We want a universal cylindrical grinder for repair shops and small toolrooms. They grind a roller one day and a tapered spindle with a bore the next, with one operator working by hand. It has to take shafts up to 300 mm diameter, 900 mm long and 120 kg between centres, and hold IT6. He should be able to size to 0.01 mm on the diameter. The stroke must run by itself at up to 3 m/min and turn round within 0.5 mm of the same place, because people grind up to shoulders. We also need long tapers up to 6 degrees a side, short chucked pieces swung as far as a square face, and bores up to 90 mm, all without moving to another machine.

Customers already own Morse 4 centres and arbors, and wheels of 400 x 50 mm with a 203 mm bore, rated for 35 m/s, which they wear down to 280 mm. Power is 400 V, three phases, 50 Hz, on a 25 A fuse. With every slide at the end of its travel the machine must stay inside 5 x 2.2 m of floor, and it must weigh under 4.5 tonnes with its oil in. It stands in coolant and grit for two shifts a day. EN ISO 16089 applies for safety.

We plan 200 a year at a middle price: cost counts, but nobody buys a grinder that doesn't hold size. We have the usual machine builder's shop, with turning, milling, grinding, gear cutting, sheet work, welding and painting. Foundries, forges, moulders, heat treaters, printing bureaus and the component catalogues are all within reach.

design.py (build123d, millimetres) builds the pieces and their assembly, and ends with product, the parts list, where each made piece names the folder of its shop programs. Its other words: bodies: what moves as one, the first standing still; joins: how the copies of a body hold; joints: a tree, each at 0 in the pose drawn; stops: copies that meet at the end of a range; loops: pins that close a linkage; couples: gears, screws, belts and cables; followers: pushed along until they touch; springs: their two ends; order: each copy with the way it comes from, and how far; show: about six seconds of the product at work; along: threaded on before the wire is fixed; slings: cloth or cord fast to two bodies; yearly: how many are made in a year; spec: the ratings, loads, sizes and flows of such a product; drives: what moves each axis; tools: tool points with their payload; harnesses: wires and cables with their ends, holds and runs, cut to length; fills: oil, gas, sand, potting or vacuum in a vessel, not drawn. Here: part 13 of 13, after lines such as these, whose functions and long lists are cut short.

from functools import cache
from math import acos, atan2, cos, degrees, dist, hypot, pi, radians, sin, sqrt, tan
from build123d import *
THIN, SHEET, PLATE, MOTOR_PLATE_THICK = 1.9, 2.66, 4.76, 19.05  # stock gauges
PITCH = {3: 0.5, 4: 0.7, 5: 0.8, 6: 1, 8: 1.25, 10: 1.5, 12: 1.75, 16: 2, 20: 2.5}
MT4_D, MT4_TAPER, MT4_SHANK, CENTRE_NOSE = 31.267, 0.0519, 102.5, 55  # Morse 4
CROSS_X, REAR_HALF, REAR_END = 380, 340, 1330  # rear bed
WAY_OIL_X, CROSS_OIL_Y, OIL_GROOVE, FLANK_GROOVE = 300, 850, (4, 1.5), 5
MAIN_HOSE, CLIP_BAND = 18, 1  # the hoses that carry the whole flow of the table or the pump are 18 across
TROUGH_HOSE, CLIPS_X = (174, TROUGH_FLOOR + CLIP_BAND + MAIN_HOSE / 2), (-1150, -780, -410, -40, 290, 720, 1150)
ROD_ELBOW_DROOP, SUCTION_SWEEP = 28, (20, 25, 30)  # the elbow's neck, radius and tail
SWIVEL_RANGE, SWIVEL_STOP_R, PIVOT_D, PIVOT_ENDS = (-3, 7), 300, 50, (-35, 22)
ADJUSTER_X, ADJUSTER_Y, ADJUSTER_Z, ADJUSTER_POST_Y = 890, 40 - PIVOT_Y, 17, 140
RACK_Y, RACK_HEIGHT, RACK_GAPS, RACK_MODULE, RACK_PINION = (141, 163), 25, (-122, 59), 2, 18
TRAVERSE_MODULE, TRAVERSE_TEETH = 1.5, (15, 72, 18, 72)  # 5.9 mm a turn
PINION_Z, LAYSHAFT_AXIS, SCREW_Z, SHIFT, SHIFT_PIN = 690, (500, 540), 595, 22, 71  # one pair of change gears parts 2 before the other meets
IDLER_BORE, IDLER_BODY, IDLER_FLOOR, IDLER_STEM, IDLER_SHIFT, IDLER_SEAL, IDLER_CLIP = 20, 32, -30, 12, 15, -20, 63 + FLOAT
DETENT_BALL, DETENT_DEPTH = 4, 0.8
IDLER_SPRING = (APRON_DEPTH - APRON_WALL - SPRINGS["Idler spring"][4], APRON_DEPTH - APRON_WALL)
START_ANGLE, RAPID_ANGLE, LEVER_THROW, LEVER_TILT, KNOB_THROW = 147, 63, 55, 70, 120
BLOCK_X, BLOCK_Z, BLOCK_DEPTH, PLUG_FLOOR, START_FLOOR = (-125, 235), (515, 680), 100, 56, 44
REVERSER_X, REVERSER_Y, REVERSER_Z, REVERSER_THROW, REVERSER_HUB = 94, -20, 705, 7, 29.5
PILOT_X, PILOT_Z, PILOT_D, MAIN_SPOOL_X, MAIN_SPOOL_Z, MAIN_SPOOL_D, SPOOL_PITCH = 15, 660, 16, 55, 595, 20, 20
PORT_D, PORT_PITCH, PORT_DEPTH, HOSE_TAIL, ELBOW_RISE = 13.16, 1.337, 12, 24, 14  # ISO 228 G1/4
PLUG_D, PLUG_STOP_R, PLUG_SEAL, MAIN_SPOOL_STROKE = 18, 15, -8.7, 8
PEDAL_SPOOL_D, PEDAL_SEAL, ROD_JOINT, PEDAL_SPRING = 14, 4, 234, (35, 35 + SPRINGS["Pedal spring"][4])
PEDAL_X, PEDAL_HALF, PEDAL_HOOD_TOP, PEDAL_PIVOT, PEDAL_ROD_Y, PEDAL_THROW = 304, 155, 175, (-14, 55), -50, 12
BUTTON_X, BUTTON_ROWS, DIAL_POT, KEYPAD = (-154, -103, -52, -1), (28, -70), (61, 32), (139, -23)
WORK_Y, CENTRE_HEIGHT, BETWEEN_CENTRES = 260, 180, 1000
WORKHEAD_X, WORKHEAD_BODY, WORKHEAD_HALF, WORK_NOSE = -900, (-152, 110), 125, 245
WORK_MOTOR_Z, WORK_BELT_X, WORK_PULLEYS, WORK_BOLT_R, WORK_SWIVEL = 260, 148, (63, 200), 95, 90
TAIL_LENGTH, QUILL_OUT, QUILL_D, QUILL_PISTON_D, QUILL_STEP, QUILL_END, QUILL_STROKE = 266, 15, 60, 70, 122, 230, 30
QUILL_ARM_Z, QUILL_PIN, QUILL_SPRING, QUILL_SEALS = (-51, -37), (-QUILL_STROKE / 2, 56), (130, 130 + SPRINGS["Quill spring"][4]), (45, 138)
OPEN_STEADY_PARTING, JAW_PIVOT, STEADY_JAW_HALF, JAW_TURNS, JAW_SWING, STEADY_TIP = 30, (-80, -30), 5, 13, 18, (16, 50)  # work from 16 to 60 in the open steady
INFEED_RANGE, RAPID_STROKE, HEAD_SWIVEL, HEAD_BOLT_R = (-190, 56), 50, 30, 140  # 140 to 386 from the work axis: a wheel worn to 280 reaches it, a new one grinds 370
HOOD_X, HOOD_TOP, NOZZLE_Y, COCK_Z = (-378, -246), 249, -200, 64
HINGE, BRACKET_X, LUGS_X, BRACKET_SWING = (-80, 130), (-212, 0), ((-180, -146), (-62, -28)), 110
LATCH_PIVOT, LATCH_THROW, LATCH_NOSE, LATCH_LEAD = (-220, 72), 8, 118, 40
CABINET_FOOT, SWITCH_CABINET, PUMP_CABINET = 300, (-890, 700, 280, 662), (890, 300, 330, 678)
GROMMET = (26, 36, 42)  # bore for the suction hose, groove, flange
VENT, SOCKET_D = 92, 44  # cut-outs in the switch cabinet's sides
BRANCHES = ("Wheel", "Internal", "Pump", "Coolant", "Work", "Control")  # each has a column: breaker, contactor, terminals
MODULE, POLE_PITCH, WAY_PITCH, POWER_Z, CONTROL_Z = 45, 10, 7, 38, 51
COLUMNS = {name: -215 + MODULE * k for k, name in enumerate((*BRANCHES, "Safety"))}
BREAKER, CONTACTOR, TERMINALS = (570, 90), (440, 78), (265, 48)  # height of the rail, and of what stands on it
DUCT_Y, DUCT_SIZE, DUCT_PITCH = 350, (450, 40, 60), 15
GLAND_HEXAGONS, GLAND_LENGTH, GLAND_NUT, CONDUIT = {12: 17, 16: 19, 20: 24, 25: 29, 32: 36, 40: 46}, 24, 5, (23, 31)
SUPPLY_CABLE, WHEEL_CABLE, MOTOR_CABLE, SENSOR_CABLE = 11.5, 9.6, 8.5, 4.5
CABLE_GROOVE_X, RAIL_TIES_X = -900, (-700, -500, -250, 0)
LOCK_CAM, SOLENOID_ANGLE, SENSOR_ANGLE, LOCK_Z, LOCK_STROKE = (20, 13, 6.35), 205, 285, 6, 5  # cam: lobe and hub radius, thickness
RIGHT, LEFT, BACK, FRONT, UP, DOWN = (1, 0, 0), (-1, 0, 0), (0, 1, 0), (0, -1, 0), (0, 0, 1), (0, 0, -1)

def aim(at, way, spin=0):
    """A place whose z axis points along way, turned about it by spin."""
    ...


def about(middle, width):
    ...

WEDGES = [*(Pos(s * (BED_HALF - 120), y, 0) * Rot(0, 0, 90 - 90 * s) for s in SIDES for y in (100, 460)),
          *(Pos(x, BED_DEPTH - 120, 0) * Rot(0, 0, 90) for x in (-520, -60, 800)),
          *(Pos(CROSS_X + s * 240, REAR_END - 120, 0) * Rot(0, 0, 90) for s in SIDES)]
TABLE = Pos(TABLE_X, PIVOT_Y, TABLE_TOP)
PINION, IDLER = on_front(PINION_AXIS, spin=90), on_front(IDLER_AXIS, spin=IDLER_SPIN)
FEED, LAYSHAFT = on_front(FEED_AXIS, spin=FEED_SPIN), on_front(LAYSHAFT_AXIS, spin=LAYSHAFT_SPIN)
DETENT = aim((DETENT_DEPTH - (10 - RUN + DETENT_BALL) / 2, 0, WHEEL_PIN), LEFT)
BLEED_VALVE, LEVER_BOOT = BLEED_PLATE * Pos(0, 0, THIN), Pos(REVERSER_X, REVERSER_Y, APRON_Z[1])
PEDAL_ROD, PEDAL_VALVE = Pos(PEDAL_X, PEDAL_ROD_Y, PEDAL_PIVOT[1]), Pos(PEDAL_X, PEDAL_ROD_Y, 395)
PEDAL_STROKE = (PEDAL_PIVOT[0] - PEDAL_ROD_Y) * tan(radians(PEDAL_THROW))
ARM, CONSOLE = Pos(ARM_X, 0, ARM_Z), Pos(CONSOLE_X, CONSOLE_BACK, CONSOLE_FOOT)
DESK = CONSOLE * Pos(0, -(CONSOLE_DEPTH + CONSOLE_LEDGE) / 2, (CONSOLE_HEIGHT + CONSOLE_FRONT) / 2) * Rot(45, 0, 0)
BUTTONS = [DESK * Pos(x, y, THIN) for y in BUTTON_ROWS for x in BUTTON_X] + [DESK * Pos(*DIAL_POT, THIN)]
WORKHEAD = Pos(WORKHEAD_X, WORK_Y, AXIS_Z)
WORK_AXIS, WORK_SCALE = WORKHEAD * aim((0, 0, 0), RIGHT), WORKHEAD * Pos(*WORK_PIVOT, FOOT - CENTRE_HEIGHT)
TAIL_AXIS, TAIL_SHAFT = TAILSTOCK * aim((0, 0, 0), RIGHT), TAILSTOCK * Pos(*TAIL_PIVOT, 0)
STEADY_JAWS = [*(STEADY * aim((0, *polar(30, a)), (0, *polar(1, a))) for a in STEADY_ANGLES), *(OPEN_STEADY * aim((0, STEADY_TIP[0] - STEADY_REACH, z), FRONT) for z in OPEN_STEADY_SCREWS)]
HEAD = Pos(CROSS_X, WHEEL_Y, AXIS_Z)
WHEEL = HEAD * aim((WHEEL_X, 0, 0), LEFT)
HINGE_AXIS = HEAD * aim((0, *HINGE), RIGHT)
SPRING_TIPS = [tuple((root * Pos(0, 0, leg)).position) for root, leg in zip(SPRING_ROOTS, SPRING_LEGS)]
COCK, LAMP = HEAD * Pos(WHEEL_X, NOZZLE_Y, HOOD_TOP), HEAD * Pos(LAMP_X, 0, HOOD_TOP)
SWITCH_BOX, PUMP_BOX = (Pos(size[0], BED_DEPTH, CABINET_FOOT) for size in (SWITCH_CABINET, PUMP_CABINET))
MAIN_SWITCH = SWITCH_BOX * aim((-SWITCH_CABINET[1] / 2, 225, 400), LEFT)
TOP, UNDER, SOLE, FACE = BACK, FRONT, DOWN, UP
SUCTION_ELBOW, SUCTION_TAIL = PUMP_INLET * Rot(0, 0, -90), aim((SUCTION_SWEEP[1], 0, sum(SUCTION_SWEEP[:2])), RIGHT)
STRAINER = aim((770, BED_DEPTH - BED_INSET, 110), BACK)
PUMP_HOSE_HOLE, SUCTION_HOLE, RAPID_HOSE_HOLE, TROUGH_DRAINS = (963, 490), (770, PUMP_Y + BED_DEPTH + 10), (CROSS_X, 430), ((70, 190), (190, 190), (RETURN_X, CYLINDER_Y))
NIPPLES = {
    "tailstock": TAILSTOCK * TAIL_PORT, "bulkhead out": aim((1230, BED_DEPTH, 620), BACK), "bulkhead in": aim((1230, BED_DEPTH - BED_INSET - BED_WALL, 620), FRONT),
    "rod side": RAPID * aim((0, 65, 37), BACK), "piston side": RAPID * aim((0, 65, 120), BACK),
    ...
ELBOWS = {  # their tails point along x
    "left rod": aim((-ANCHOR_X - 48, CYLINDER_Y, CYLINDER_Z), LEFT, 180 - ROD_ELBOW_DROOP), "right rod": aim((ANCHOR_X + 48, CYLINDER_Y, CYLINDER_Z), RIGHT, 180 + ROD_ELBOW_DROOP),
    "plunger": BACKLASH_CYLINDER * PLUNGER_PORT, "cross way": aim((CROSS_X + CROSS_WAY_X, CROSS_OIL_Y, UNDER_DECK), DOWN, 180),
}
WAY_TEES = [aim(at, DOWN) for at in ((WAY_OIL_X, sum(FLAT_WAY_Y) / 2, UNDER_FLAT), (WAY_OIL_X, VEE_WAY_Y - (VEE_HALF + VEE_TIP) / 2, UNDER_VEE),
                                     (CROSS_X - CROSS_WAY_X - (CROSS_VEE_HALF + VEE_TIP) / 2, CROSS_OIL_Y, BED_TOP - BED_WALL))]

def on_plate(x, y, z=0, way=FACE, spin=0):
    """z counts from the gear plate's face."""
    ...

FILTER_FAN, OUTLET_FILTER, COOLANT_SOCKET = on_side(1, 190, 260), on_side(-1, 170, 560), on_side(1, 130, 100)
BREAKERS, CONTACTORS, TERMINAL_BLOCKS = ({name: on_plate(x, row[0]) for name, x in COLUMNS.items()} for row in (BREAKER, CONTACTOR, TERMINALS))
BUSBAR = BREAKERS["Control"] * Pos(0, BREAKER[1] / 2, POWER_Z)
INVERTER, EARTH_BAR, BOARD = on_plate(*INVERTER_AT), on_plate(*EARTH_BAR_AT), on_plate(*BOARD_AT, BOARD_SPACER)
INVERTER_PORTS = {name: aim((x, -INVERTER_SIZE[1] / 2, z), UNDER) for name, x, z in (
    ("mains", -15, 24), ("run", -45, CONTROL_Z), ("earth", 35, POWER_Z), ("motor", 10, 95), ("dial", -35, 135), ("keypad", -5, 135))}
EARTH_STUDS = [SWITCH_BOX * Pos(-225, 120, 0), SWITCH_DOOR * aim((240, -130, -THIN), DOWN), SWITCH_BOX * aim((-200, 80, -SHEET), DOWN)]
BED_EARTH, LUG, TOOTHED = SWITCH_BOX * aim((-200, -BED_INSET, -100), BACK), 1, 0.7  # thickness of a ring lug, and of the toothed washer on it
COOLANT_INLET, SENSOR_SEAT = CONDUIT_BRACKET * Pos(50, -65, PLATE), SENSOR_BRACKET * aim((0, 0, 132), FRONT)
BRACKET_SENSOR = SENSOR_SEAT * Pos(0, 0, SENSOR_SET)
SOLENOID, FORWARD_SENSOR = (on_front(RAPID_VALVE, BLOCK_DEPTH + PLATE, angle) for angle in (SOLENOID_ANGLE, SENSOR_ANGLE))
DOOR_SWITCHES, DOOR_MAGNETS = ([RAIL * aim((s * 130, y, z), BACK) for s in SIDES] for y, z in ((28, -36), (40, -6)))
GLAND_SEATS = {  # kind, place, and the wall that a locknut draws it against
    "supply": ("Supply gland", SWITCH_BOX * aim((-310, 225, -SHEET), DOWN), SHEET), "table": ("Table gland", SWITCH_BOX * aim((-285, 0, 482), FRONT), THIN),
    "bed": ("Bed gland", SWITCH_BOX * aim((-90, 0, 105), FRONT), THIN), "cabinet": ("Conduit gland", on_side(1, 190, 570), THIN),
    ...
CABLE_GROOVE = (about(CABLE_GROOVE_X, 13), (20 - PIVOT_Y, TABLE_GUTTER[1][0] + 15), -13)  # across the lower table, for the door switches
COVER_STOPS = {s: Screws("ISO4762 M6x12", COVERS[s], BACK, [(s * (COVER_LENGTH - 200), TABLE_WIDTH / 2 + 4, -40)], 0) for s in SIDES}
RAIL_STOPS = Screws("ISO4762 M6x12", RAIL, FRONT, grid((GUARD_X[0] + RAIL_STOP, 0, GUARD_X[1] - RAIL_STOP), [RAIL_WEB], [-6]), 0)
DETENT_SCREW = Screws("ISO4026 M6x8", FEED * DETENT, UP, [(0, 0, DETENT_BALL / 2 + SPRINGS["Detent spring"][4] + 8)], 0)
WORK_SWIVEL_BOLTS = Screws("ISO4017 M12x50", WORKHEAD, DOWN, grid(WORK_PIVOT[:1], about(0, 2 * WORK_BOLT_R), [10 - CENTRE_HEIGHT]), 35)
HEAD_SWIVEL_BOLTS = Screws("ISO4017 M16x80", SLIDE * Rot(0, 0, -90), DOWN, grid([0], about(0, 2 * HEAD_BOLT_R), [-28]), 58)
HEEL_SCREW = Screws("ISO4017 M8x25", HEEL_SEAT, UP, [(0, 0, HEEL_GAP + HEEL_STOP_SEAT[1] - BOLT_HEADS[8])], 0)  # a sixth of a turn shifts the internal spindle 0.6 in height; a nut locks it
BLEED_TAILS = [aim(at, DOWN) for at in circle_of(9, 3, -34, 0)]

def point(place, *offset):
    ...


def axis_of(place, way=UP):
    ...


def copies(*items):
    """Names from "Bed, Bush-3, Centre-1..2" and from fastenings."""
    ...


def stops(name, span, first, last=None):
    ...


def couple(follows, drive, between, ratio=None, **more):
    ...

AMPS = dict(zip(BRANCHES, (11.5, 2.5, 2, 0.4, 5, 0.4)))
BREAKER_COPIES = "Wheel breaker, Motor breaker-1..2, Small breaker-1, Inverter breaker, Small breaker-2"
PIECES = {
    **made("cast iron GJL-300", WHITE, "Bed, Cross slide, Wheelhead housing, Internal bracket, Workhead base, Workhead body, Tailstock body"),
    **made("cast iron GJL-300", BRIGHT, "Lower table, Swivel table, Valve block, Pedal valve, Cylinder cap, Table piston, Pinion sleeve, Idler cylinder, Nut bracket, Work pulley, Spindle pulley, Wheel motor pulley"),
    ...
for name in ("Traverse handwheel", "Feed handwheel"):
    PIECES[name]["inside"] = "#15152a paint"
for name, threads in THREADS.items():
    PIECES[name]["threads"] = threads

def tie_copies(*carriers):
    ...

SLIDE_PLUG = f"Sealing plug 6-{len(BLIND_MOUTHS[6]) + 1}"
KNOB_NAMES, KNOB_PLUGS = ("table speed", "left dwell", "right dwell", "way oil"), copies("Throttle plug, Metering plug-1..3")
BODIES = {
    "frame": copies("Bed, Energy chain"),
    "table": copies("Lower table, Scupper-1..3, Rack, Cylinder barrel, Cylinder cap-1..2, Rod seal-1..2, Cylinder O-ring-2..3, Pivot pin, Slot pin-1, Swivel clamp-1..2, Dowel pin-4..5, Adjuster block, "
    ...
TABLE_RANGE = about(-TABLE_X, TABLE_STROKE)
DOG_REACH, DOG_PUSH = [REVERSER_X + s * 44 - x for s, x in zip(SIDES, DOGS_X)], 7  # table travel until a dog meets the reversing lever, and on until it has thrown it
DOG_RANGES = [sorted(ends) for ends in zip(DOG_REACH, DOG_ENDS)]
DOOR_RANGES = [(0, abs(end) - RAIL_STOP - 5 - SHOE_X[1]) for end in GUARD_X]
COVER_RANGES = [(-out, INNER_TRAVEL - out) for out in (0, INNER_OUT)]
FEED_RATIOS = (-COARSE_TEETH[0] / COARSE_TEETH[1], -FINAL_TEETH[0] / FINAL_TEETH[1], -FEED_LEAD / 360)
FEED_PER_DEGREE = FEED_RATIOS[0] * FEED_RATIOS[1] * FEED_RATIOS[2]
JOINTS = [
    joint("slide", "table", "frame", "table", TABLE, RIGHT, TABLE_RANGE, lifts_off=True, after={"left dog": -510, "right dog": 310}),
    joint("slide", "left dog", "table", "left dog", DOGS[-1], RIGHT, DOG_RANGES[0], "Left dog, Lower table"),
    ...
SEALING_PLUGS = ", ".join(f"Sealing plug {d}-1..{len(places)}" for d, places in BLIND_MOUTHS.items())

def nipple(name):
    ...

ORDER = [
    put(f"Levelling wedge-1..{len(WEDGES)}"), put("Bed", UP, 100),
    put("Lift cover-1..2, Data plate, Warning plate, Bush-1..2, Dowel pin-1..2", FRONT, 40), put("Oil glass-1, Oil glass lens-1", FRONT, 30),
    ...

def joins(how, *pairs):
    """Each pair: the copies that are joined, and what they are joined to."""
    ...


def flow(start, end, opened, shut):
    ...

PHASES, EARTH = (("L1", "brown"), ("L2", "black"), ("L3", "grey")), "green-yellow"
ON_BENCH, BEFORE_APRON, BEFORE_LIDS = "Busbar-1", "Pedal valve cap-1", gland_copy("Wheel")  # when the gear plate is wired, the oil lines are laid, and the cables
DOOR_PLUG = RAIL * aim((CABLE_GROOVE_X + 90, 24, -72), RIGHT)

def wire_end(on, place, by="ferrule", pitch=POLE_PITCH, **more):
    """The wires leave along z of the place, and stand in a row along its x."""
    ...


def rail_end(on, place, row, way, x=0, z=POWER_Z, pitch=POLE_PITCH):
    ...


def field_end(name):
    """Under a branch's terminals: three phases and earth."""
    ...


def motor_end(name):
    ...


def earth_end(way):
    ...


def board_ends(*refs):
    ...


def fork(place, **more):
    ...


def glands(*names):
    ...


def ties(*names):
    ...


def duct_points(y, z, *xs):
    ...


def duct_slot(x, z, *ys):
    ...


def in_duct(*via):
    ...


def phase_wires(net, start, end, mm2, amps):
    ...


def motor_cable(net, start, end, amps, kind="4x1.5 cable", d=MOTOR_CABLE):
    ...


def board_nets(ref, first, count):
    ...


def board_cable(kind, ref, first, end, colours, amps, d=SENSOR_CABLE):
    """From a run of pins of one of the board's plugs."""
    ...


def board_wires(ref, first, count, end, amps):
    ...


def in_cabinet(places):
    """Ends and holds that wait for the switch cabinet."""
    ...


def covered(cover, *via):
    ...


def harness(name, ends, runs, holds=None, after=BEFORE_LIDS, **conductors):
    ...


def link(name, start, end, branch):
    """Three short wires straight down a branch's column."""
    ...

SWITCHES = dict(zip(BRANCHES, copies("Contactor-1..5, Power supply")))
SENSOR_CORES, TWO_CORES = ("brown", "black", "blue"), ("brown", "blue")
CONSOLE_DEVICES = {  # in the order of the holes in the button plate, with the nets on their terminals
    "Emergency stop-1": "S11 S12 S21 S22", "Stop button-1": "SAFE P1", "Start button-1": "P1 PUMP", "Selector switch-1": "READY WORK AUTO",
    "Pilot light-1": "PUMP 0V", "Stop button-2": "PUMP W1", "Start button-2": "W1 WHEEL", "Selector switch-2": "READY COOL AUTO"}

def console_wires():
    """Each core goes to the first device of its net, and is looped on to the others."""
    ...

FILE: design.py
HARNESSES = [
    harness("Supply",
            {"mains": fork(SWITCH_BOX * aim((-310, 480, SUPPLY_CABLE / 2 + 0.5 - CABINET_FOOT), FRONT), by="open", out=FRONT), "cores": fork(GLAND_SEATS["supply"][1] * aim((0, 0, -70), DOWN), by="strip"),
             "switch": wire_end("Main switch block", MAIN_SWITCH * aim((0, 28, -40), BACK)), "bar": earth_end(4)},
            [["mains", 450, "supply", 78, "cores"], covered("sleeve", "cores", 310, "switch"), ["cores", 290, "bar"]], glands("supply"),
            cables=[motor_cable("Mains", "mains", "cores", 19, "4x4 cable", SUPPLY_CABLE)], wires=[*phase_wires("Mains", "cores", "switch", 4, 19), ["PE", "cores.4", "bar.1", f"4 mm2 {EARTH}"]]),
    harness("Feeder", {"switch": wire_end("Main switch block", MAIN_SWITCH * aim((0, -28, -40), FRONT)), "busbar": wire_end("Busbar", BUSBAR * Pos(0, 8, 30))},
            [covered("sleeve", "switch", 450, point(on_plate(205, 560, 195)), "busbar")], wires=phase_wires("Bus", "switch", "busbar", 4, 19)),
    *(link("fused", rail_end(breaker, BREAKERS[name], BREAKER, UNDER), rail_end(SWITCHES[name], CONTACTORS[name], CONTACTOR, TOP), name)
      for name, breaker in zip(BRANCHES, copies(BREAKER_COPIES))),
    *(link("switched", rail_end(SWITCHES[name], CONTACTORS[name], CONTACTOR, UNDER), rail_end(f"Terminal block-{k}", TERMINAL_BLOCKS[name], TERMINALS, TOP, pitch=WAY_PITCH), name)
      for k, name in enumerate(BRANCHES[:4], 1)),
    harness("Work switched",
            {"contactor": rail_end(SWITCHES["Work"], CONTACTORS["Work"], CONTACTOR, UNDER), "inverter": wire_end("Inverter", INVERTER * INVERTER_PORTS["mains"]),
             "terminals": rail_end("Terminal block-5", TERMINAL_BLOCKS["Work"], TERMINALS, TOP, pitch=WAY_PITCH)},
            [["contactor", 33, "fork"], ["fork", 72, "terminals"], in_duct("fork", 310, *duct_points(-2, 22, 0, 165), *duct_slot(190, 24, 14, 26), "inverter")],
            {"fork": fork(on_plate(COLUMNS["Work"], DUCT_Y + 14, POWER_Z, UNDER))}, ON_BENCH,
            wires=[*phase_wires("Work switched", "contactor", "inverter", 1.5, AMPS["Work"]), *phase_wires("Work switched", "contactor", "terminals", 1.5, 0.2)]),
    harness("Inverter earth", {"bar": earth_end(3), "inverter": wire_end("Inverter", INVERTER * INVERTER_PORTS["earth"])}, [["bar", 350, "inverter"]], after=ON_BENCH,
            wires=[["PE", "bar.1", "inverter.1", f"4 mm2 {EARTH}"]]),
    harness("Cabinet earth", {"bar": earth_end(1), "stud": wire_end("Earth stud-1", EARTH_STUDS[0] * aim((0, 0, 2), FRONT), "ring M6", row=UP)}, [["bar", 165, "stud"]],
            wires=[["PE", "bar.1", "stud.1", f"4 mm2 {EARTH}"]]),
    harness("Bed earth", {"stud": wire_end("Earth stud-3", EARTH_STUDS[2] * aim((0, 0, 2), BACK), "ring M6", row=DOWN), "bed": wire_end("Bed", BED_EARTH * aim((0, 0, 0), FRONT), "ring M6", row=BACK)},
            [["stud", 135, "bed"]], wires=[["PE", "stud.1", "bed.1", f"4 mm2 flex {EARTH}"]]),
    harness("Door earth", {"bar": earth_end(2), "stud": wire_end("Earth stud-2", EARTH_STUDS[1] * aim((0, 0, 2), BACK), "ring M6", row=FRONT)},
            [["bar", 90, "door earth", 420, "stud"]], ties("door earth"), wires=[["PE", "bar.1", "stud.1", f"4 mm2 flex {EARTH}"]]),
    harness("Coils", {**board_ends("J2"), **{name: rail_end(SWITCHES[name], CONTACTORS[name], CONTACTOR, UNDER, DUCT_PITCH, CONTROL_Z, 6) for name in BRANCHES[:-1]}},
            [in_duct("J2", 100, *duct_slot(55, 42, -26, -14), *duct_points(0, CONTROL_Z, 25), "at Work", 45, "at Coolant", 45, "at Pump", 45, "at Internal"),
             ["at Internal", 105, *duct_points(0, CONTROL_Z, -185), *duct_slot(-200, CONTROL_Z, 14, 26), "Wheel"],
             *([f"at {name}", 55, *duct_slot(COLUMNS[name] + DUCT_PITCH, CONTROL_Z, 14, 26), name] for name in BRANCHES[1:-1])],
            {f"at {name}": fork(on_plate(COLUMNS[name] + 2 * DUCT_PITCH, DUCT_Y, CONTROL_Z, LEFT)) for name in BRANCHES[1:-1]}, ON_BENCH,
            wires=[wire for k, name in enumerate(BRANCHES[:-1]) for wire in board_wires("J2", 2 * k + 1, 2, name, 0.13)]),
    harness("Control supply", {**board_ends("J1"), "supply": rail_end("Power supply", CONTACTORS["Control"], CONTACTOR, UNDER, pitch=2 * POLE_PITCH)},
            [["J1", 165, *duct_slot(85, 34, -26, -12), *duct_points(6, 32, 65, 30), *duct_slot(10, 36, 14, 26), "supply"]], after=ON_BENCH, wires=board_wires("J1", 1, 2, "supply", 2.2)),
    harness("Safety", {**board_ends("J3"), "relay": rail_end("Safety relay", CONTACTORS["Safety"], CONTACTOR, UNDER, pitch=5)},
            [["J3", 150, *duct_slot(115, 40, -26, -12), *duct_points(0, 48, 85), *duct_slot(55, 44, 12, 26), "relay"]], after=ON_BENCH, wires=board_wires("J3", 1, 8, "relay", 0.7)),
    harness("Fan and run",
            {**board_ends("J4"), "run": wire_end("Inverter", INVERTER * INVERTER_PORTS["run"], pitch=5), "fan": wire_end("Filter fan", FILTER_FAN * aim((-30, VENT / 2, -30), BACK), "lead", 3)},
            [["J4", 135, *duct_slot(160, 45, -20, 20), "run"], in_duct("J4", 605, *duct_slot(160, 26, -26, -12), *duct_points(-9, 9, 130, -50, -245), "fan")],
            wires=[*board_wires("J4", 1, 2, "fan", 0.13), *board_wires("J4", 3, 2, "run", 0.01)]),
    harness("Coolant", {"terminals": field_end("Coolant"), "socket": wire_end("Coolant socket", COOLANT_SOCKET * aim((0, 0, -28), DOWN), pitch=8)}, [["terminals", 330, "socket"]],
            cables=[motor_cable("Coolant switched", "terminals", "socket", AMPS["Coolant"])]),
    harness("Wheelhead",
            {**board_ends("J5"), "wheel terminals": field_end("Wheel"), "internal terminals": field_end("Internal"), "wheel motor": motor_end("Wheel"), "internal motor": motor_end("Internal"),
             "lamp": wire_end("Lamp foot", LAMP * aim((0, 19, 25), BACK), "lead", 2), "sensor": wire_end("Bracket sensor", BRACKET_SENSOR * aim((0, 0, -14), DOWN), "lead", 1.5)},
            [["wheel terminals", 175, "head lower"], ["internal terminals", 210, "head lower"], covered("sleeve", "J5", 165, "head signals", 300, "head lower"),
             covered("ties", "head lower", 182, "head upper", 295, "cabinet"), covered(f"conduit {CONDUIT[0]}", "cabinet", 1020, "head"),
             ["head", 505, point(HEAD, -135, 560, -5), "motor plate", 140, "Wheel", 98, "wheel motor"], covered("spiral", "head", 205, "deck"), ["deck", 360, "Internal", 67, "internal motor"],
             covered("spiral", "deck", 255, "head top"), ["head top", 305, point(LAMP, 85, 75, 10), "lamp"], ["head top", 205, "sensor"]],
            {**glands("cabinet", "head", "Wheel", "Internal"), **ties("head upper", "head lower", "head signals", "deck", "head top", "motor plate")},
            cables=[motor_cable("Wheel switched", "wheel terminals", "wheel motor", AMPS["Wheel"], "4x2.5 flex cable", WHEEL_CABLE),
                    motor_cable("Internal switched", "internal terminals", "internal motor", AMPS["Internal"], "4x1.5 flex cable"),
                    board_cable("2x0.5 flex cable", "J5", 1, "lamp", TWO_CORES, 0.85, 5), board_cable("3x0.25 flex cable", "J5", 3, "sensor", SENSOR_CORES, 0.05)]),
    harness("Doors",
            {"plug": fork(DOOR_PLUG, by="M8 4", out=RIGHT, body="table", mates="Table.doors"),
             **{f"door {k}": wire_end(f"Door switch-{k}", place * aim((0, 15, 12), BACK), "lead", 1.5) for k, place in enumerate(DOOR_SWITCHES, 1)}},
            [covered("sleeve", "plug", 85, "rail 1", 202, "rail 2", 252, "rail 3"), ["rail 3", 145, "door 1"], ["rail 3", 252, "rail 4", 150, "door 2"]],
            ties("rail 1", "rail 2", "rail 3", "rail 4"), copies(tie_copies("Door rail"))[-1],
            cables=[{"kind": "2x0.25 cable", "d": SENSOR_CABLE, "from": "plug", "to": f"door {k}",
                     "cores": [[net, str(pin), str(j + 1), TWO_CORES[j], 0.05] for j, (pin, net) in enumerate(board_nets("J8", 2 * k - 1, 2))]} for k in (1, 2)]),
    harness("Table",
            {**in_cabinet({**board_ends("J8"), "inverter": wire_end("Inverter", INVERTER * INVERTER_PORTS["motor"]), "terminals": field_end("Work")}),
             "work motor": motor_end("Work"), "motor fan": motor_end("Fan"), "doors": fork(DOOR_PLUG, by="M8 4", out=LEFT, body="table", mates="Doors.plug")},
            [["inverter", 325, "table inside"], ["terminals", 520, point(on_plate(100, 150, 130)), "table inside"], ["J8", 225, "table inside"],
             covered("ties", "table inside", 215, "table", 99, "tray end", 325.5, "chain foot"), {"via": ["chain foot", 946, "chain head"], "chain": True},
             ["chain head", 760, point(WORKHEAD, -125, 290, -60), point(WORKHEAD, -80, 290, 200), "Work", 83, "work motor"],
             ["chain head", 760, point(WORKHEAD, -140, 280, -60), point(WORKHEAD, -140, 280, 200), "Fan", 49, "motor fan"],
             ["chain head", 240, "rear groove", 281, "front groove", 140, "doors"]],
            {**in_cabinet({**glands("table"), **ties("table inside")}), **glands("Work", "Fan"), **ties("tray end", "chain foot", "chain head"),
             **{f"{name} groove": fork(TABLE * aim((CABLE_GROOVE_X, y, CABLE_GROOVE[2] + 3), FRONT), by="glue", on="Lower table-1") for name, y in (("rear", 120), ("front", -160))}},  # bedded in sealant
            "@chain tray",
            cables=[motor_cable("Work motor", "inverter", "work motor", 4, "4x1.5 screened chain cable"), motor_cable("Work switched", "terminals", "motor fan", 0.2, "4x1.5 chain cable"),
                    board_cable("4x0.25 chain cable", "J8", 1, "doors", ("brown", "white", "blue", "black"), 0.05, 5)]),
    harness("Bed",
            {**board_ends("J6", "J7"), "terminals": field_end("Pump"), "pump motor": motor_end("Pump"), "dial input": wire_end("Inverter", INVERTER * INVERTER_PORTS["dial"], pitch=5),
             "keypad port": wire_end("Inverter", INVERTER * INVERTER_PORTS["keypad"], "RJ45", fitted_in_place=True),
             "keypad": wire_end("Keypad", DESK * aim((KEYPAD[0], KEYPAD[1] + 40, THIN - 14), DOWN), "RJ45", fitted_in_place=True),
             "sensor": wire_end("Forward sensor", FORWARD_SENSOR * aim((50, 0, 4), RIGHT), "lead", 1.5), "solenoid": wire_end("Solenoid", SOLENOID * aim((60, 0, LOCK_Z), RIGHT), "lead", 1.5),
             "cores": fork(GLAND_SEATS["console"][1] * Pos(-4, 4, 52), by="strip"),
             **{name: wire_end(name, place * aim((0, 0, -42), DOWN), pitch=4.5) for name, place in zip((*CONSOLE_DEVICES, "Speed dial-1"), BUTTONS)}},
            [*([end, length, "bed"] for end, length in (("J6", 115), ("J7", 125), ("terminals", 310), ("dial input", 425), ("keypad port", 415))),
             covered("spiral", "bed", 280, "hanger 1", 425, "hanger 2", 305, "hanger 3", 830, "hanger 4"),
             ["hanger 4", 205, "pump cabinet", 550, point(PUMP_BOX, -125, 70, 330), "Pump", 67, "pump motor"],
             covered("sleeve", "hanger 3", 650, [140, 14, 440], "apron"), ["apron", 115, "sensor"], ["apron", 140, "solenoid"],
             covered("spiral", "hanger 4", 1030, *(point(ARM, x, y, z) for x, y, z in ((12, 200, 0), (12, 14, 0), (6, -170, -12), (0, -232, 60))), "console"),
             ["console", 46, "cores"], ["console", 235, "keypad"], ["console", 205, "Speed dial-1"],
             *(covered("sleeve", "cores", length, name) for name, length in zip(CONSOLE_DEVICES, (220, 180, 150, 140, 195, 145, 100, 85)))],
            {**glands("bed", "pump cabinet", "Pump", "console"), **ties("hanger 1", "hanger 2", "hanger 3", "hanger 4"), "apron": fork(aim((175, -BLOCK_DEPTH - 10, 495), UP))},
            cables=[motor_cable("Pump switched", "terminals", "pump motor", AMPS["Pump"]), board_cable("14x0.5 cable", "J7", 1, "cores", ("black",) * 14, 0.6, WHEEL_CABLE),
                    board_cable("3x0.25 cable", "J6", 1, "sensor", SENSOR_CORES, 0.05), board_cable("2x0.25 cable", "J6", 4, "solenoid", TWO_CORES, 0.2),
                    {"kind": "3x0.25 screened cable", "d": 5, "from": "dial input", "to": "Speed dial-1",
                     "cores": [[net, str(k), str(k), colour, 0.01] for k, (net, colour) in enumerate(zip(("+10V", "SPEED", "AGND"), SENSOR_CORES), 1)]},
                    {"kind": "Cat6", "d": 5.5, "from": "keypad port", "to": "keypad", "amps": 0.1}],
            wires=console_wires()),
]


HOSE_KINDS = {4: "PA hose 4x2.5", 6: "PA hose 6x4", 11: "black NBR oil hose 11x6", MAIN_HOSE: "black NBR oil hose 18x12", 26: "black NBR spiral hose 26x19"}
WITH_NIPPLES = "Pilot spool-1"  # the valve block gets its hoses on the bench
CYLINDER_PORTS = {"tailstock": "Tailstock body", "rod side": "Rapid cylinder", "piston side": "Rapid cylinder cap", "idler cylinder": "Idler cylinder", "left rod": "Piston rod-1", "right rod": "Piston rod-2"}


def hose_end(on, place, **more):
    return {"on": copies(on)[0], "by": "fitting", "at": point(place), "out": axis_of(place), **more}

def side_tail(place, way):
    return place * aim((0, 0, ELBOW_RISE), way) * Pos(0, 0, HOSE_TAIL)


def port(name, **more):
    """The tail of a nipple or an elbow."""
    if name in NIPPLES:
        fitting, place = nipple(name), NIPPLES[name] * Pos(0, 0, HOSE_TAIL)
    else:
        fitting, place = f"Hose elbow-{list(ELBOWS).index(name) + 1}", side_tail(ELBOWS[name], RIGHT)
    return hose_end(CYLINDER_PORTS[name], place, drawn=fitting, **more) if name in CYLINDER_PORTS else hose_end(fitting, place, **more)


def tee(k, way, **more):
    return hose_end(f"Hose tee-{k + 1}", side_tail(WAY_TEES[k], way), **more)


def bleed(k):
    return hose_end("Bleed valve", BLEED_VALVE * BLEED_TAILS[k])


def hose(name, d, start, length, *via, end, holds=None, after=BEFORE_APRON):
    return harness(f"{name} line", {"start": start, "end": end}, [["start", length, *via, "end"]], holds, after, cables=[{"kind": HOSE_KINDS[d], "d": d, "from": "start", "to": "end"}])


def from_block(name, d, length, *via, z=440, **more):
    """Down from the valve block and back through the window under it."""
    return hose(name.capitalize(), d, port(name, after=WITH_NIPPLES), length, (NIPPLES[name].position.X, 14, z), *via, **more)


def trough_clips(*numbers):
    return {f"clip {k}": fork(aim((CLIPS_X[k - 1], *TROUGH_HOSE), RIGHT), by=f"Hose clip-{k}") for k in numbers}


HOSES = [
    hose("Gauge", 6, port("gauge tap"), 585, (1000, 815, 615), (990, 680, 900), end=port("gauge"), after="@pump"),
    from_block("supply", MAIN_HOSE, 1490, (100, 150, 375), (300, 280, 350), (830, 300, 380), (PUMP_HOSE_HOLE[0], 550, PUMP_HOSE_HOLE[1] - 14), end=port("pump", after="@pump"), z=415),
    from_block("table left", MAIN_HOSE, 560, (TROUGH_DRAINS[0][0] + 10, 130, 450), (TROUGH_DRAINS[0][0] + 10, 175, 625), "clip 4", 371, "clip 3", 371, "clip 2", 371, "clip 1", 235, end=port("left rod"), holds=trough_clips(1, 2, 3, 4), z=418),
    from_block("table right", MAIN_HOSE, 575, (100, 150, 480), (TROUGH_DRAINS[1][0] - 10, 175, 625), "clip 5", 431, "clip 6", 431, "clip 7", 235, end=port("right rod"), holds=trough_clips(5, 6, 7), z=425),
    from_block("advance", 11, 1650, (CROSS_X - 40, 700, 420), (CROSS_X, REAR_END - 10, RAPID_HOSE_HOLE[1] - 12), end=port("piston side"), z=420),
    from_block("retract", 11, 1540, (CROSS_X, 700, 445), (CROSS_X, REAR_END - 10, RAPID_HOSE_HOLE[1] + 12), end=port("rod side"), z=445),
    from_block("backlash", 11, 650, (220, 330, 560), end=port("plunger")),
    from_block("way oil", 6, 460, (210, 80, 600), end=tee(0, LEFT)),
    hose("Vee way", 6, tee(0, RIGHT), 590, (430, 80, 640), (450, 220, 590), (450, 345, 650), end=tee(1, RIGHT)),
    hose("Cross vee", 6, tee(1, LEFT, after="Hose tee-2"), 885, (170, 380, 600), (170, 547, 460), (105, CROSS_OIL_Y, 660), end=tee(2, LEFT)),
    hose("Cross flat", 6, tee(2, RIGHT), 615, (260, CROSS_OIL_Y, 650), (CROSS_X, CROSS_OIL_Y, 520), (500, CROSS_OIL_Y, 650), end=port("cross way")),
    from_block("idler", 6, 535, (-120, 190, 540), end=port("idler cylinder"), z=450),
    hose("Left bleed", 4, bleed(0), 185, (-20, -78, 694), (50, -85, 728), end=port("left bleed")),
    hose("Right bleed", 4, bleed(2), 275, (-130, -94, 700), (-180, -98, 600), end=port("right bleed", after=WITH_NIPPLES)),
    hose("Pedal feed", 11, port("pedal"), 270, (400, -48, 460), end=port("pedal in")),
    hose("Pedal", 11, port("pedal out"), 1465, (200, 14, 408), (540, 200, 390), (1130, 260, 480), end=port("bulkhead in")),
    # The loop on the way cover lets the tailstock slide up to the workhead
    hose("Tailstock", 11, port("tailstock"), 1420, (650, 270, 1255), (810, 285, 1130), (835, 240, 980), (930, 150, 850), (1060, 125, 846), (1125, 200, 846), (1050, 270, 846), (910, 265, 846), (850, 320, 848),
         "table end", 1000, end=port("bulkhead out"), holds=ties("table end"), after="@tailstock"),
    from_block("table return", MAIN_HOSE, 540, (-90, 160, 400), end=port("table tank"), z=415),
    from_block("rapid return", 11, 785, (150, 160, 370), (0, 220, 345), (-150, 200, 335), end=port("rapid tank"), z=428),
    hose("Relief", MAIN_HOSE, port("relief", after="@pump"), 1635, (PUMP_HOSE_HOLE[0], 550, PUMP_HOSE_HOLE[1] + 14), (830, 370, 400), (300, 350, 330), (0, 330, 320), end=port("relief tank")),
    hose("Bleed return", 4, bleed(1), 265, (-105, -45, 695), (-145, -16, 665), "bleed", 445, (-150, -25, 480), (-80, 14, 455), (-140, 150, 420), end=port("bleed tank"), holds=ties("bleed")),
    hose("Pump suction", GROMMET[0], hose_end("Strainer", STRAINER * Pos(0, 0, 44)), 420, (*SUCTION_HOLE, CABINET_FOOT),
         end=hose_end("Suction elbow", SUCTION_ELBOW * SUCTION_TAIL * Pos(0, 0, SUCTION_SWEEP[2])), after="@pump"),
    hose("Coolant supply", 26, hose_end("Coolant nipple", COOLANT_INLET * Pos(0, 0, 34)), 590, point(LAMP, 70, 20, 40),
         end=hose_end("Coolant cock", COCK * aim((0, 75, COCK_Z), BACK)), after=BEFORE_LIDS),
]

product = {
    "name": "Universal cylindrical grinder 320 x 1000",
    "yearly": 200,
    "pieces": PIECES,
    "bodies": BODIES,
    "joins": [
        # Among these, the sealing plugs and check valves are expanded in their holes, the centres wedge in their tapers, and spring terminals grip the busbar
        *joins("press", ("Oil glass-1, Bush-1..2, Sleeve bush, Core plug", "Bed"), ("Bush-3..7", "Apron"), ("Pivot pin-1, Slot pin-1, Adjuster post, Cross pin-9..10, Dowel pin-4..5", "Lower table"),
               ("Oil lid, Clinch nut-1", "Left way cover"), ("Clinch nut-2", "Right way cover"), ("Dowel pin-1..2", "Bed"), (SLIDE_PLUG, "Cross slide"),
               ("Panel nut-1..6", "Console desk"), ("Panel nut-7..9", "Pump cabinet side"), ("Panel nut-10..12", "Pump cabinet"), ("Panel nut-13..16", "Switch cabinet"),
               ("Scupper-1..3", "Lower table"), ("Gear key-1", "Idler pinion"), ("Gear key-2", "Change pinion"),
               ("Idler gear", "Idler pinion"), ("Change gear", "Change pinion"),
               ("Traverse handwheel, Traverse shaft", "Cross pin-1"), ("Traverse gear, Rack pinion", "Cross pin-2"), ("Final pinion, Layshaft", "Cross pin-3"),
               ("Fine gear, Layshaft", "Cross pin-4"), ("Coarse gear, Layshaft", "Cross pin-5"), ("Final gear, Feed shaft", "Cross pin-6"), ("Tail lever hub, Lever shaft", "Cross pin-7"),
               ("Quill arm, Lever shaft", "Cross pin-8"), ("Slot pin-2", "Quill arm"),
               ("Feed handwheel, Feed wheel shaft", "Handwheel pin"), ("Change pinion, Shift rod", "Rod pin-1"), (f"Stop pin-1..6, Check valve-1..3, {SEALING_PLUGS}", "Valve block"),
               ("Busbar", "Small breaker-2"), ("Screw key", "Feed screw"), ("Spindle key", "Wheel spindle"), ("Drive plate seal", "Drive plate"),
               ("Rod pin-2", "Pedal rod"), ("Centre-1", "Work spindle"), ("Centre-2", "Quill"), ("Oiler", "Tailstock body"), ("Dowel pin-3", "Steady base"),
               *((f"Steady tip-{k}", f"Steady screw-{k}") for k in range(1, len(STEADY_JAWS) + 1)), ("Pivot pin-2", "Dresser stand"),
               ("Stop pin-7, Spindle seal-1", "Bearing cap-1"), ("Stop pin-8, Spindle seal-2", "Bearing cap-2"), ("Oil glass-2, Hinge pin", "Wheelhead housing")),
        *joins("weld", ("Arm flange, Console post", "Console arm"), ("Console post, Console desk", "Console floor"), ("Console side-1..2", "Console desk"),  # MIG fillet and corner welds
               ("Work guard post-1..8", "Work guard plate"), ("Belt guard post-1..2", "Belt guard plate"), ("Hood rim, Hood post-1..3", "Hood back"), ("Hood dome", "Hood cover"),
               ("Door rib-1..2, Door beam-1", "Left door"), ("Door rib-3..4, Door beam-2", "Right door"), ("Door rib-1..2", "Door beam-1"), ("Door rib-3..4", "Door beam-2"),
               ("Pump cabinet side, Pump cabinet floor, Pump cabinet lid", "Pump cabinet"), ("Switch cabinet floor, Switch cabinet lid, Cabinet sill-1..2, Gear plate post-1..4, Hinge foot-1..2", "Switch cabinet"),
               ("Hinge top-1..2, Earth stud-2", "Cabinet door"), ("Earth stud-1", "Switch cabinet floor"), ("Belt guard nose-1..2", "Belt guard")),
        *joins("snap", ("Dial circlip", "Feed handwheel"), ("Idler clip", "Idler piston"), ("Keypad", "Button plate"), (BREAKER_COPIES, "DIN rail-1"),
               ("Contactor-1..5, Power supply, Safety relay", "DIN rail-2"), ("Terminal block-1..5", "Terminal rail"), ("Duct cover", "Wiring duct"), ("Filter fan, Outlet filter", "Switch cabinet")),
        *joins("glue", ("Door seal", "Cabinet door")),
        *(["Bed-1", f"Levelling wedge-{k + 1}", "rests"] for k in range(len(WEDGES))),
        *joins("clamp", ("Cartridge", "Internal bracket")),
    ],
    "joints": JOINTS,
    "stops": [
        *stops("lever lock", (0, LOCK_STROKE), "Solenoid plunger, Solenoid"),
        *stops("table", TABLE_RANGE, "Table piston, Cylinder cap-2", "Table piston, Cylinder cap-1"),
        *stops("left dog", DOG_RANGES[0], "Left dog, Left way cover", "Dog screw-1, Reversing lever"),
        *stops("right dog", DOG_RANGES[1], "Dog screw-2, Reversing lever", "Right dog, Right way cover"),
        *stops("table swivel", SWIVEL_RANGE, "Swivel table, Slot pin-1"),
        *stops("left door", DOOR_RANGES[0], f"Left door shoe, {RAIL_STOPS.names[1]}", f"Left door shoe, {RAIL_STOPS.names[0]}"),
        *stops("right door", DOOR_RANGES[1], f"Right door shoe, {RAIL_STOPS.names[1]}", f"Right door shoe, {RAIL_STOPS.names[2]}"),
        *stops("left inner cover", COVER_RANGES[0], f"Left inner cover, {COVER_STOPS[-1].names[0]}"),
        *stops("right inner cover", COVER_RANGES[1], f"Right inner cover, {COVER_STOPS[1].names[0]}"),
        *stops("workhead swivel", (0, WORK_SWIVEL), f"Workhead base, {WORK_SWIVEL_BOLTS.names[0]}"),
        *stops("quill", (0, QUILL_STROKE), "Quill, Tailstock body", "Quill, Tailstock cap"),
        *stops("jaw screw", [360 * JAW_TURNS], "Steady screw-5, Steady locknut-5"),
        *stops("fine feed", (0, SHIFT), "Rod pin-1, Feed wheel shaft"),
        *stops("handwheel release", (0, IDLER_SHIFT), "Idler piston, Idler cylinder", "Idler piston, Apron"),
        *stops("rapid approach", (0, RAPID_STROKE), "Rapid piston, Rapid cylinder cap", "Rapid piston, Rapid cylinder"),
        *stops("infeed", INFEED_RANGE, "Half nut, Feed screw"),
        *stops("wheelhead swivel", about(0, 2 * HEAD_SWIVEL), f"Cross slide, {HEAD_SWIVEL_BOLTS.names[0]}"),
        *stops("latch", (0, LATCH_THROW), "Bracket latch, Internal bracket", "Bracket latch, Hood back"),
        *stops("internal bracket", (0, BRACKET_SWING), "Internal bracket, Wheelhead housing", f"Internal bracket, {HEEL_SCREW.names[0]}"),
        *stops("start lever", (0, LEVER_THROW), "Start plug, Stop pin-1"),
        *stops("rapid lever", (0, LEVER_THROW), "Rapid plug, Stop pin-2"),
        *(stop for k, name in enumerate(KNOB_NAMES) for stop in stops(name, (0, KNOB_THROW), f"{KNOB_PLUGS[k]}, Stop pin-{k + 3}")),
        *stops("reversing lever", about(0, 2 * REVERSER_THROW), "Pilot spool, Valve cap-1", "Pilot spool, Valve cap-2"),
        *stops("reversing spool", about(0, 2 * MAIN_SPOOL_STROKE), "Reversing spool, Valve cap-1", "Reversing spool, Valve cap-2"),
        *stops("pedal", (0, PEDAL_THROW), "Pedal, Pedal hood", "Pedal spool, Pedal valve"),
    ],
    "loops": [
        {"type": "slot", "between": ["swivel table", "adjuster nut"], "at": point(TABLE, ADJUSTER_X, 0, 30), "axis": UP, "along": RIGHT},
        {"type": "slot", "between": ["pilot spool", "reversing lever"], "at": [REVERSER_X, REVERSER_Y, PILOT_Z + 4], "axis": BACK, "along": UP},
        {"type": "slot", "between": ["quill", "tail lever"], "at": point(TAIL_SHAFT, *QUILL_PIN, -30), "axis": UP, "along": BACK},
        {"type": "slot", "between": ["pedal", "pedal rod"], "at": point(PEDAL_ROD), "axis": RIGHT, "along": BACK},
    ],
    "couples": [
        couple("rack pinion", "table", "Rack pinion, Rack", degrees(2 / (RACK_MODULE * RACK_PINION))),
        couple("idler", "rack pinion", "Idler pinion, Traverse gear", -TRAVERSE_TEETH[3] / TRAVERSE_TEETH[2]),  # only while the handwheel release is at rest
        couple("traverse handwheel", "idler", "Traverse shaft, Idler gear", -TRAVERSE_TEETH[1] / TRAVERSE_TEETH[0]),
        couple("layshaft", "feed handwheel", "Coarse gear, Change gear", FEED_RATIOS[0]),  # at fine feed the change pinion drives the fine gear instead, 1 to 4
        couple("feed shaft", "layshaft", "Final gear, Final pinion", FEED_RATIOS[1]),
        couple("feed screw", "feed shaft", "Screw key, Feed shaft", 1),
        couple("infeed", "feed screw", "Half nut, Feed screw", FEED_RATIOS[2]),
        couple("taper adjuster", "adjuster nut", "Adjuster screw, Adjuster nut", -360 / PITCH[16]),
        couple("work motor", "work spindle", "Work motor pulley, Work pulley", belt="Work belt-2"),
        couple("wheel motor", "wheel spindle", "Wheel motor pulley, Spindle pulley", belt="Wheel belt-2"),
    ],
    "followers": [{"joint": "detent", "between": copies("Detent ball, Shift rod"), "toward": -1}, {"joint": "steady jaw", "between": copies("Steady jaw, Steady tip-5"), "toward": -1}],
    "slings": [["Concertina-1", "frame", "cross slide"], ["Lever boot-1", "frame", "reversing lever"]],  # each is fast to both bodies and folds, but never pulls taut
    "springs": [
        {"copy": "Quill spring-1", "from": ["swivel table", point(TAIL_AXIS, 0, 0, QUILL_SPRING[1])], "to": ["quill", point(TAIL_AXIS, 0, 0, QUILL_SPRING[0])]},
        {"copy": "Pedal spring-1", "from": ["frame", point(PEDAL_VALVE, 0, 0, PEDAL_SPRING[0])], "to": ["pedal rod", point(PEDAL_VALVE, 0, 0, PEDAL_SPRING[1])]},
        {"copy": "Idler spring-1", "from": ["frame", point(IDLER, 0, 0, IDLER_SPRING[1])], "to": ["idler piston", point(IDLER, 0, 0, IDLER_SPRING[0])]},
        {"copy": "Detent spring-1", "from": ["feed handwheel", point(DETENT_SCREW.placed[0], 0, 0, -DETENT_SCREW.length)], "to": ["detent", point(FEED * DETENT, 0, 0, DETENT_BALL / 2)]},
        {"copy": "Bracket spring-1", "from": ["wheelhead", point(HINGE_AXIS, *SPRING_TIPS[0])], "to": ["internal bracket", point(HINGE_AXIS, *SPRING_TIPS[1])]},
    ],
    "drives": [  # cylinders at 10 bar, peak at the relief valve's 12
        {"joint": "table", "by": copies("Table piston, Cylinder barrel"), "rated": 2600, "peak": 3150, "speed": 67},
        {"joint": "rapid approach", "by": copies("Rapid cylinder, Rapid piston"), "rated": 3500, "peak": 4200, "speed": 25},
        {"joint": "quill", "by": copies("Tailstock body, Quill"), "rated": 1000, "peak": 1200, "speed": 40},
        {"joint": "handwheel release", "by": copies("Idler cylinder, Idler piston"), "rated": 310, "peak": 375, "speed": 30},
        {"joint": "wheel spindle", "by": copies("Wheel motor, Wheel motor shaft"), "rated": 31, "peak": 68, "speed": 1600 * 6},
        {"joint": "work spindle", "by": copies("Work motor, Work motor shaft"), "rated": 46, "peak": 70, "speed": 220 * 6},
        {"joint": "internal motor", "by": copies("Internal motor, Internal motor shaft"), "rated": 3.7, "peak": 8, "speed": 2840 * 6},  # its flat belt is on only for internal work
        {"joint": "pump", "by": copies("Pump motor, Pump motor shaft"), "rated": 5.1, "peak": 11, "speed": 1400 * 6},
        {"joint": "lever lock", "by": copies("Solenoid, Solenoid plunger"), "rated": 2, "peak": 5, "speed": 100},
    ],
    "tools": [
        {"on": "Swivel table-1", "at": point(WORK_AXIS, 0, 0, WORK_NOSE + CENTRE_NOSE + BETWEEN_CENTRES / 2), "payload_kg": 150},
        {"on": "Wheel hub-1", "at": point(WHEEL), "payload_kg": 0},
    ],
    "order": sum(ORDER, []),
    "show": [
        {"move": {"left door": DOOR_RANGES[0][1], "right door": DOOR_RANGES[1][1], "pedal": PEDAL_THROW, "quill": QUILL_STROKE}, "seconds": 1},
        {"move": {"pedal": 0, "quill": 0, "feed handwheel": -100 / FEED_PER_DEGREE, "pump": 720}, "seconds": 1},
        {"move": {"left door": 0, "right door": 0}, "seconds": 0.6},
        {"move": {"rapid lever": LEVER_THROW, "rapid approach": RAPID_STROKE, "start lever": LEVER_THROW, "handwheel release": IDLER_SHIFT, "wheel spindle": 720, "work spindle": 180}, "seconds": 0.6},
        {"move": {"table": DOG_REACH[0] + DOG_PUSH, "reversing lever": -REVERSER_THROW, "reversing spool": -MAIN_SPOOL_STROKE, "wheel spindle": 2160, "work spindle": 720},
         "seconds": 1.4, "steady": True},
        {"move": {"table": DOG_REACH[1] - DOG_PUSH, "reversing lever": REVERSER_THROW, "reversing spool": MAIN_SPOOL_STROKE, "feed handwheel": -100.5 / FEED_PER_DEGREE, "wheel spindle": 3600,
                  "work spindle": 1260}, "seconds": 1.4, "steady": True},
        {"move": {"start lever": 0, "handwheel release": 0, "rapid lever": 0, "rapid approach": 0, "table": 0, "wheel spindle": 4320}, "seconds": 0.6},
    ],
    # Mains: 3 x 400 V and earth, 19 A, fused 25 A on site; by "Supply" to the main switch, by "Feeder" to the busbar and its six breakers.
    # Control: 24 V DC 5 A from the power supply to the interlock board, which fuses it: 2 A for coils and sensors, 1.6 A for lamp and fan.
    #   wheel motor 5.5 kW 11.5 A       contactor 1, 4 x 2.5 in "Wheelhead"; runs only with the internal bracket raised
    #   internal motor 1.1 kW 2.5 A     contactor 2, 4 x 1.5 in "Wheelhead"; runs only with the bracket off its latch; moving the bracket stops either motor, and only the button starts one
    #   oil pump 0.75 kW 2 A            contactor 3, 4 x 1.5 in "Bed"; nothing else starts before it
    #   coolant pump 0.12 kW 0.4 A      contactor 4, 4 x 1.5 "Coolant" to the socket; its tank stands apart
    #   work motor 1.5 kW 4 A           contactor 5 and inverter, screened 4 x 1.5 in "Table"; its fan, 45 W, on the same contactor
    #   lamp 20 W, bracket sensor       board J5, in "Wheelhead"
    #   solenoid 5 W, forward sensor    board J6, in "Bed"; the rapid lever is locked with the bracket lowered, or with a door open and the wheel back
    #   door switches                   board J8, in "Table"; an open door stops work and coolant
    #   buttons, selectors, light       board J7, in "Bed"; speed dial and keypad go straight to the inverter
    #   emergency stop                  two channels by J7 and J3 to the safety relay, which cuts the supply of all five coils
    #   filter fan 3 W                  board J4, "Fan and run"
    # Earth: from the bar to inverter, door and cabinet, and from the cabinet to the bed; each motor by its cable.
    "harnesses": HARNESSES + HOSES,
    "fills": [{"in": "Bed-1", "of": "mineral oil", "litres": 160}, {"in": "Wheelhead housing-1", "of": "mineral oil", "litres": 7}],
    "spec": {
        "size": [3605, 1810, None], "grams": 3700000,
        "volts": 400, "watts": 9000,
        "mates": [["Work spindle-1", "MT4 socket"], ["Quill-1", "MT4 socket"], ["Swivel table-1", "T-slot 14"]],
        "work": [{"drive": "feed handwheel", "by": "hand", "out": "infeed", "travel": INFEED_RANGE[1] - INFEED_RANGE[0], "newtons": 2000},
                 {"drive": "pedal", "by": "foot", "out": "pedal rod", "travel": round(PEDAL_STROKE, 1), "newtons": 20}],
        "loads": [*({"in": name, "bar": 12} for name in copies("Cylinder barrel, Rapid cylinder")), {"on": "Swivel table-1", "newtons": 1500}],
        "flows": [
            flow("supply", "table right", {"reversing spool": MAIN_SPOOL_STROKE, "start lever": LEVER_THROW}, {"reversing spool": -MAIN_SPOOL_STROKE, "start lever": LEVER_THROW}),
            flow("table left", "table return", *({"reversing lever": REVERSER_THROW, "reversing spool": MAIN_SPOOL_STROKE, "start lever": lever} for lever in (LEVER_THROW, 0))),
            flow("table left", "table return", *({"reversing lever": s * REVERSER_THROW, "reversing spool": MAIN_SPOOL_STROKE, "start lever": LEVER_THROW} for s in (1, -1))),
            flow("supply", "advance", {"rapid lever": LEVER_THROW}, {"rapid lever": 0}),
            flow("supply", "idler", {"start lever": LEVER_THROW}, {"start lever": 0}),
            flow("pedal in", "pedal out", {"pedal": PEDAL_THROW}, {"pedal": 0}),
        ],
    },
}
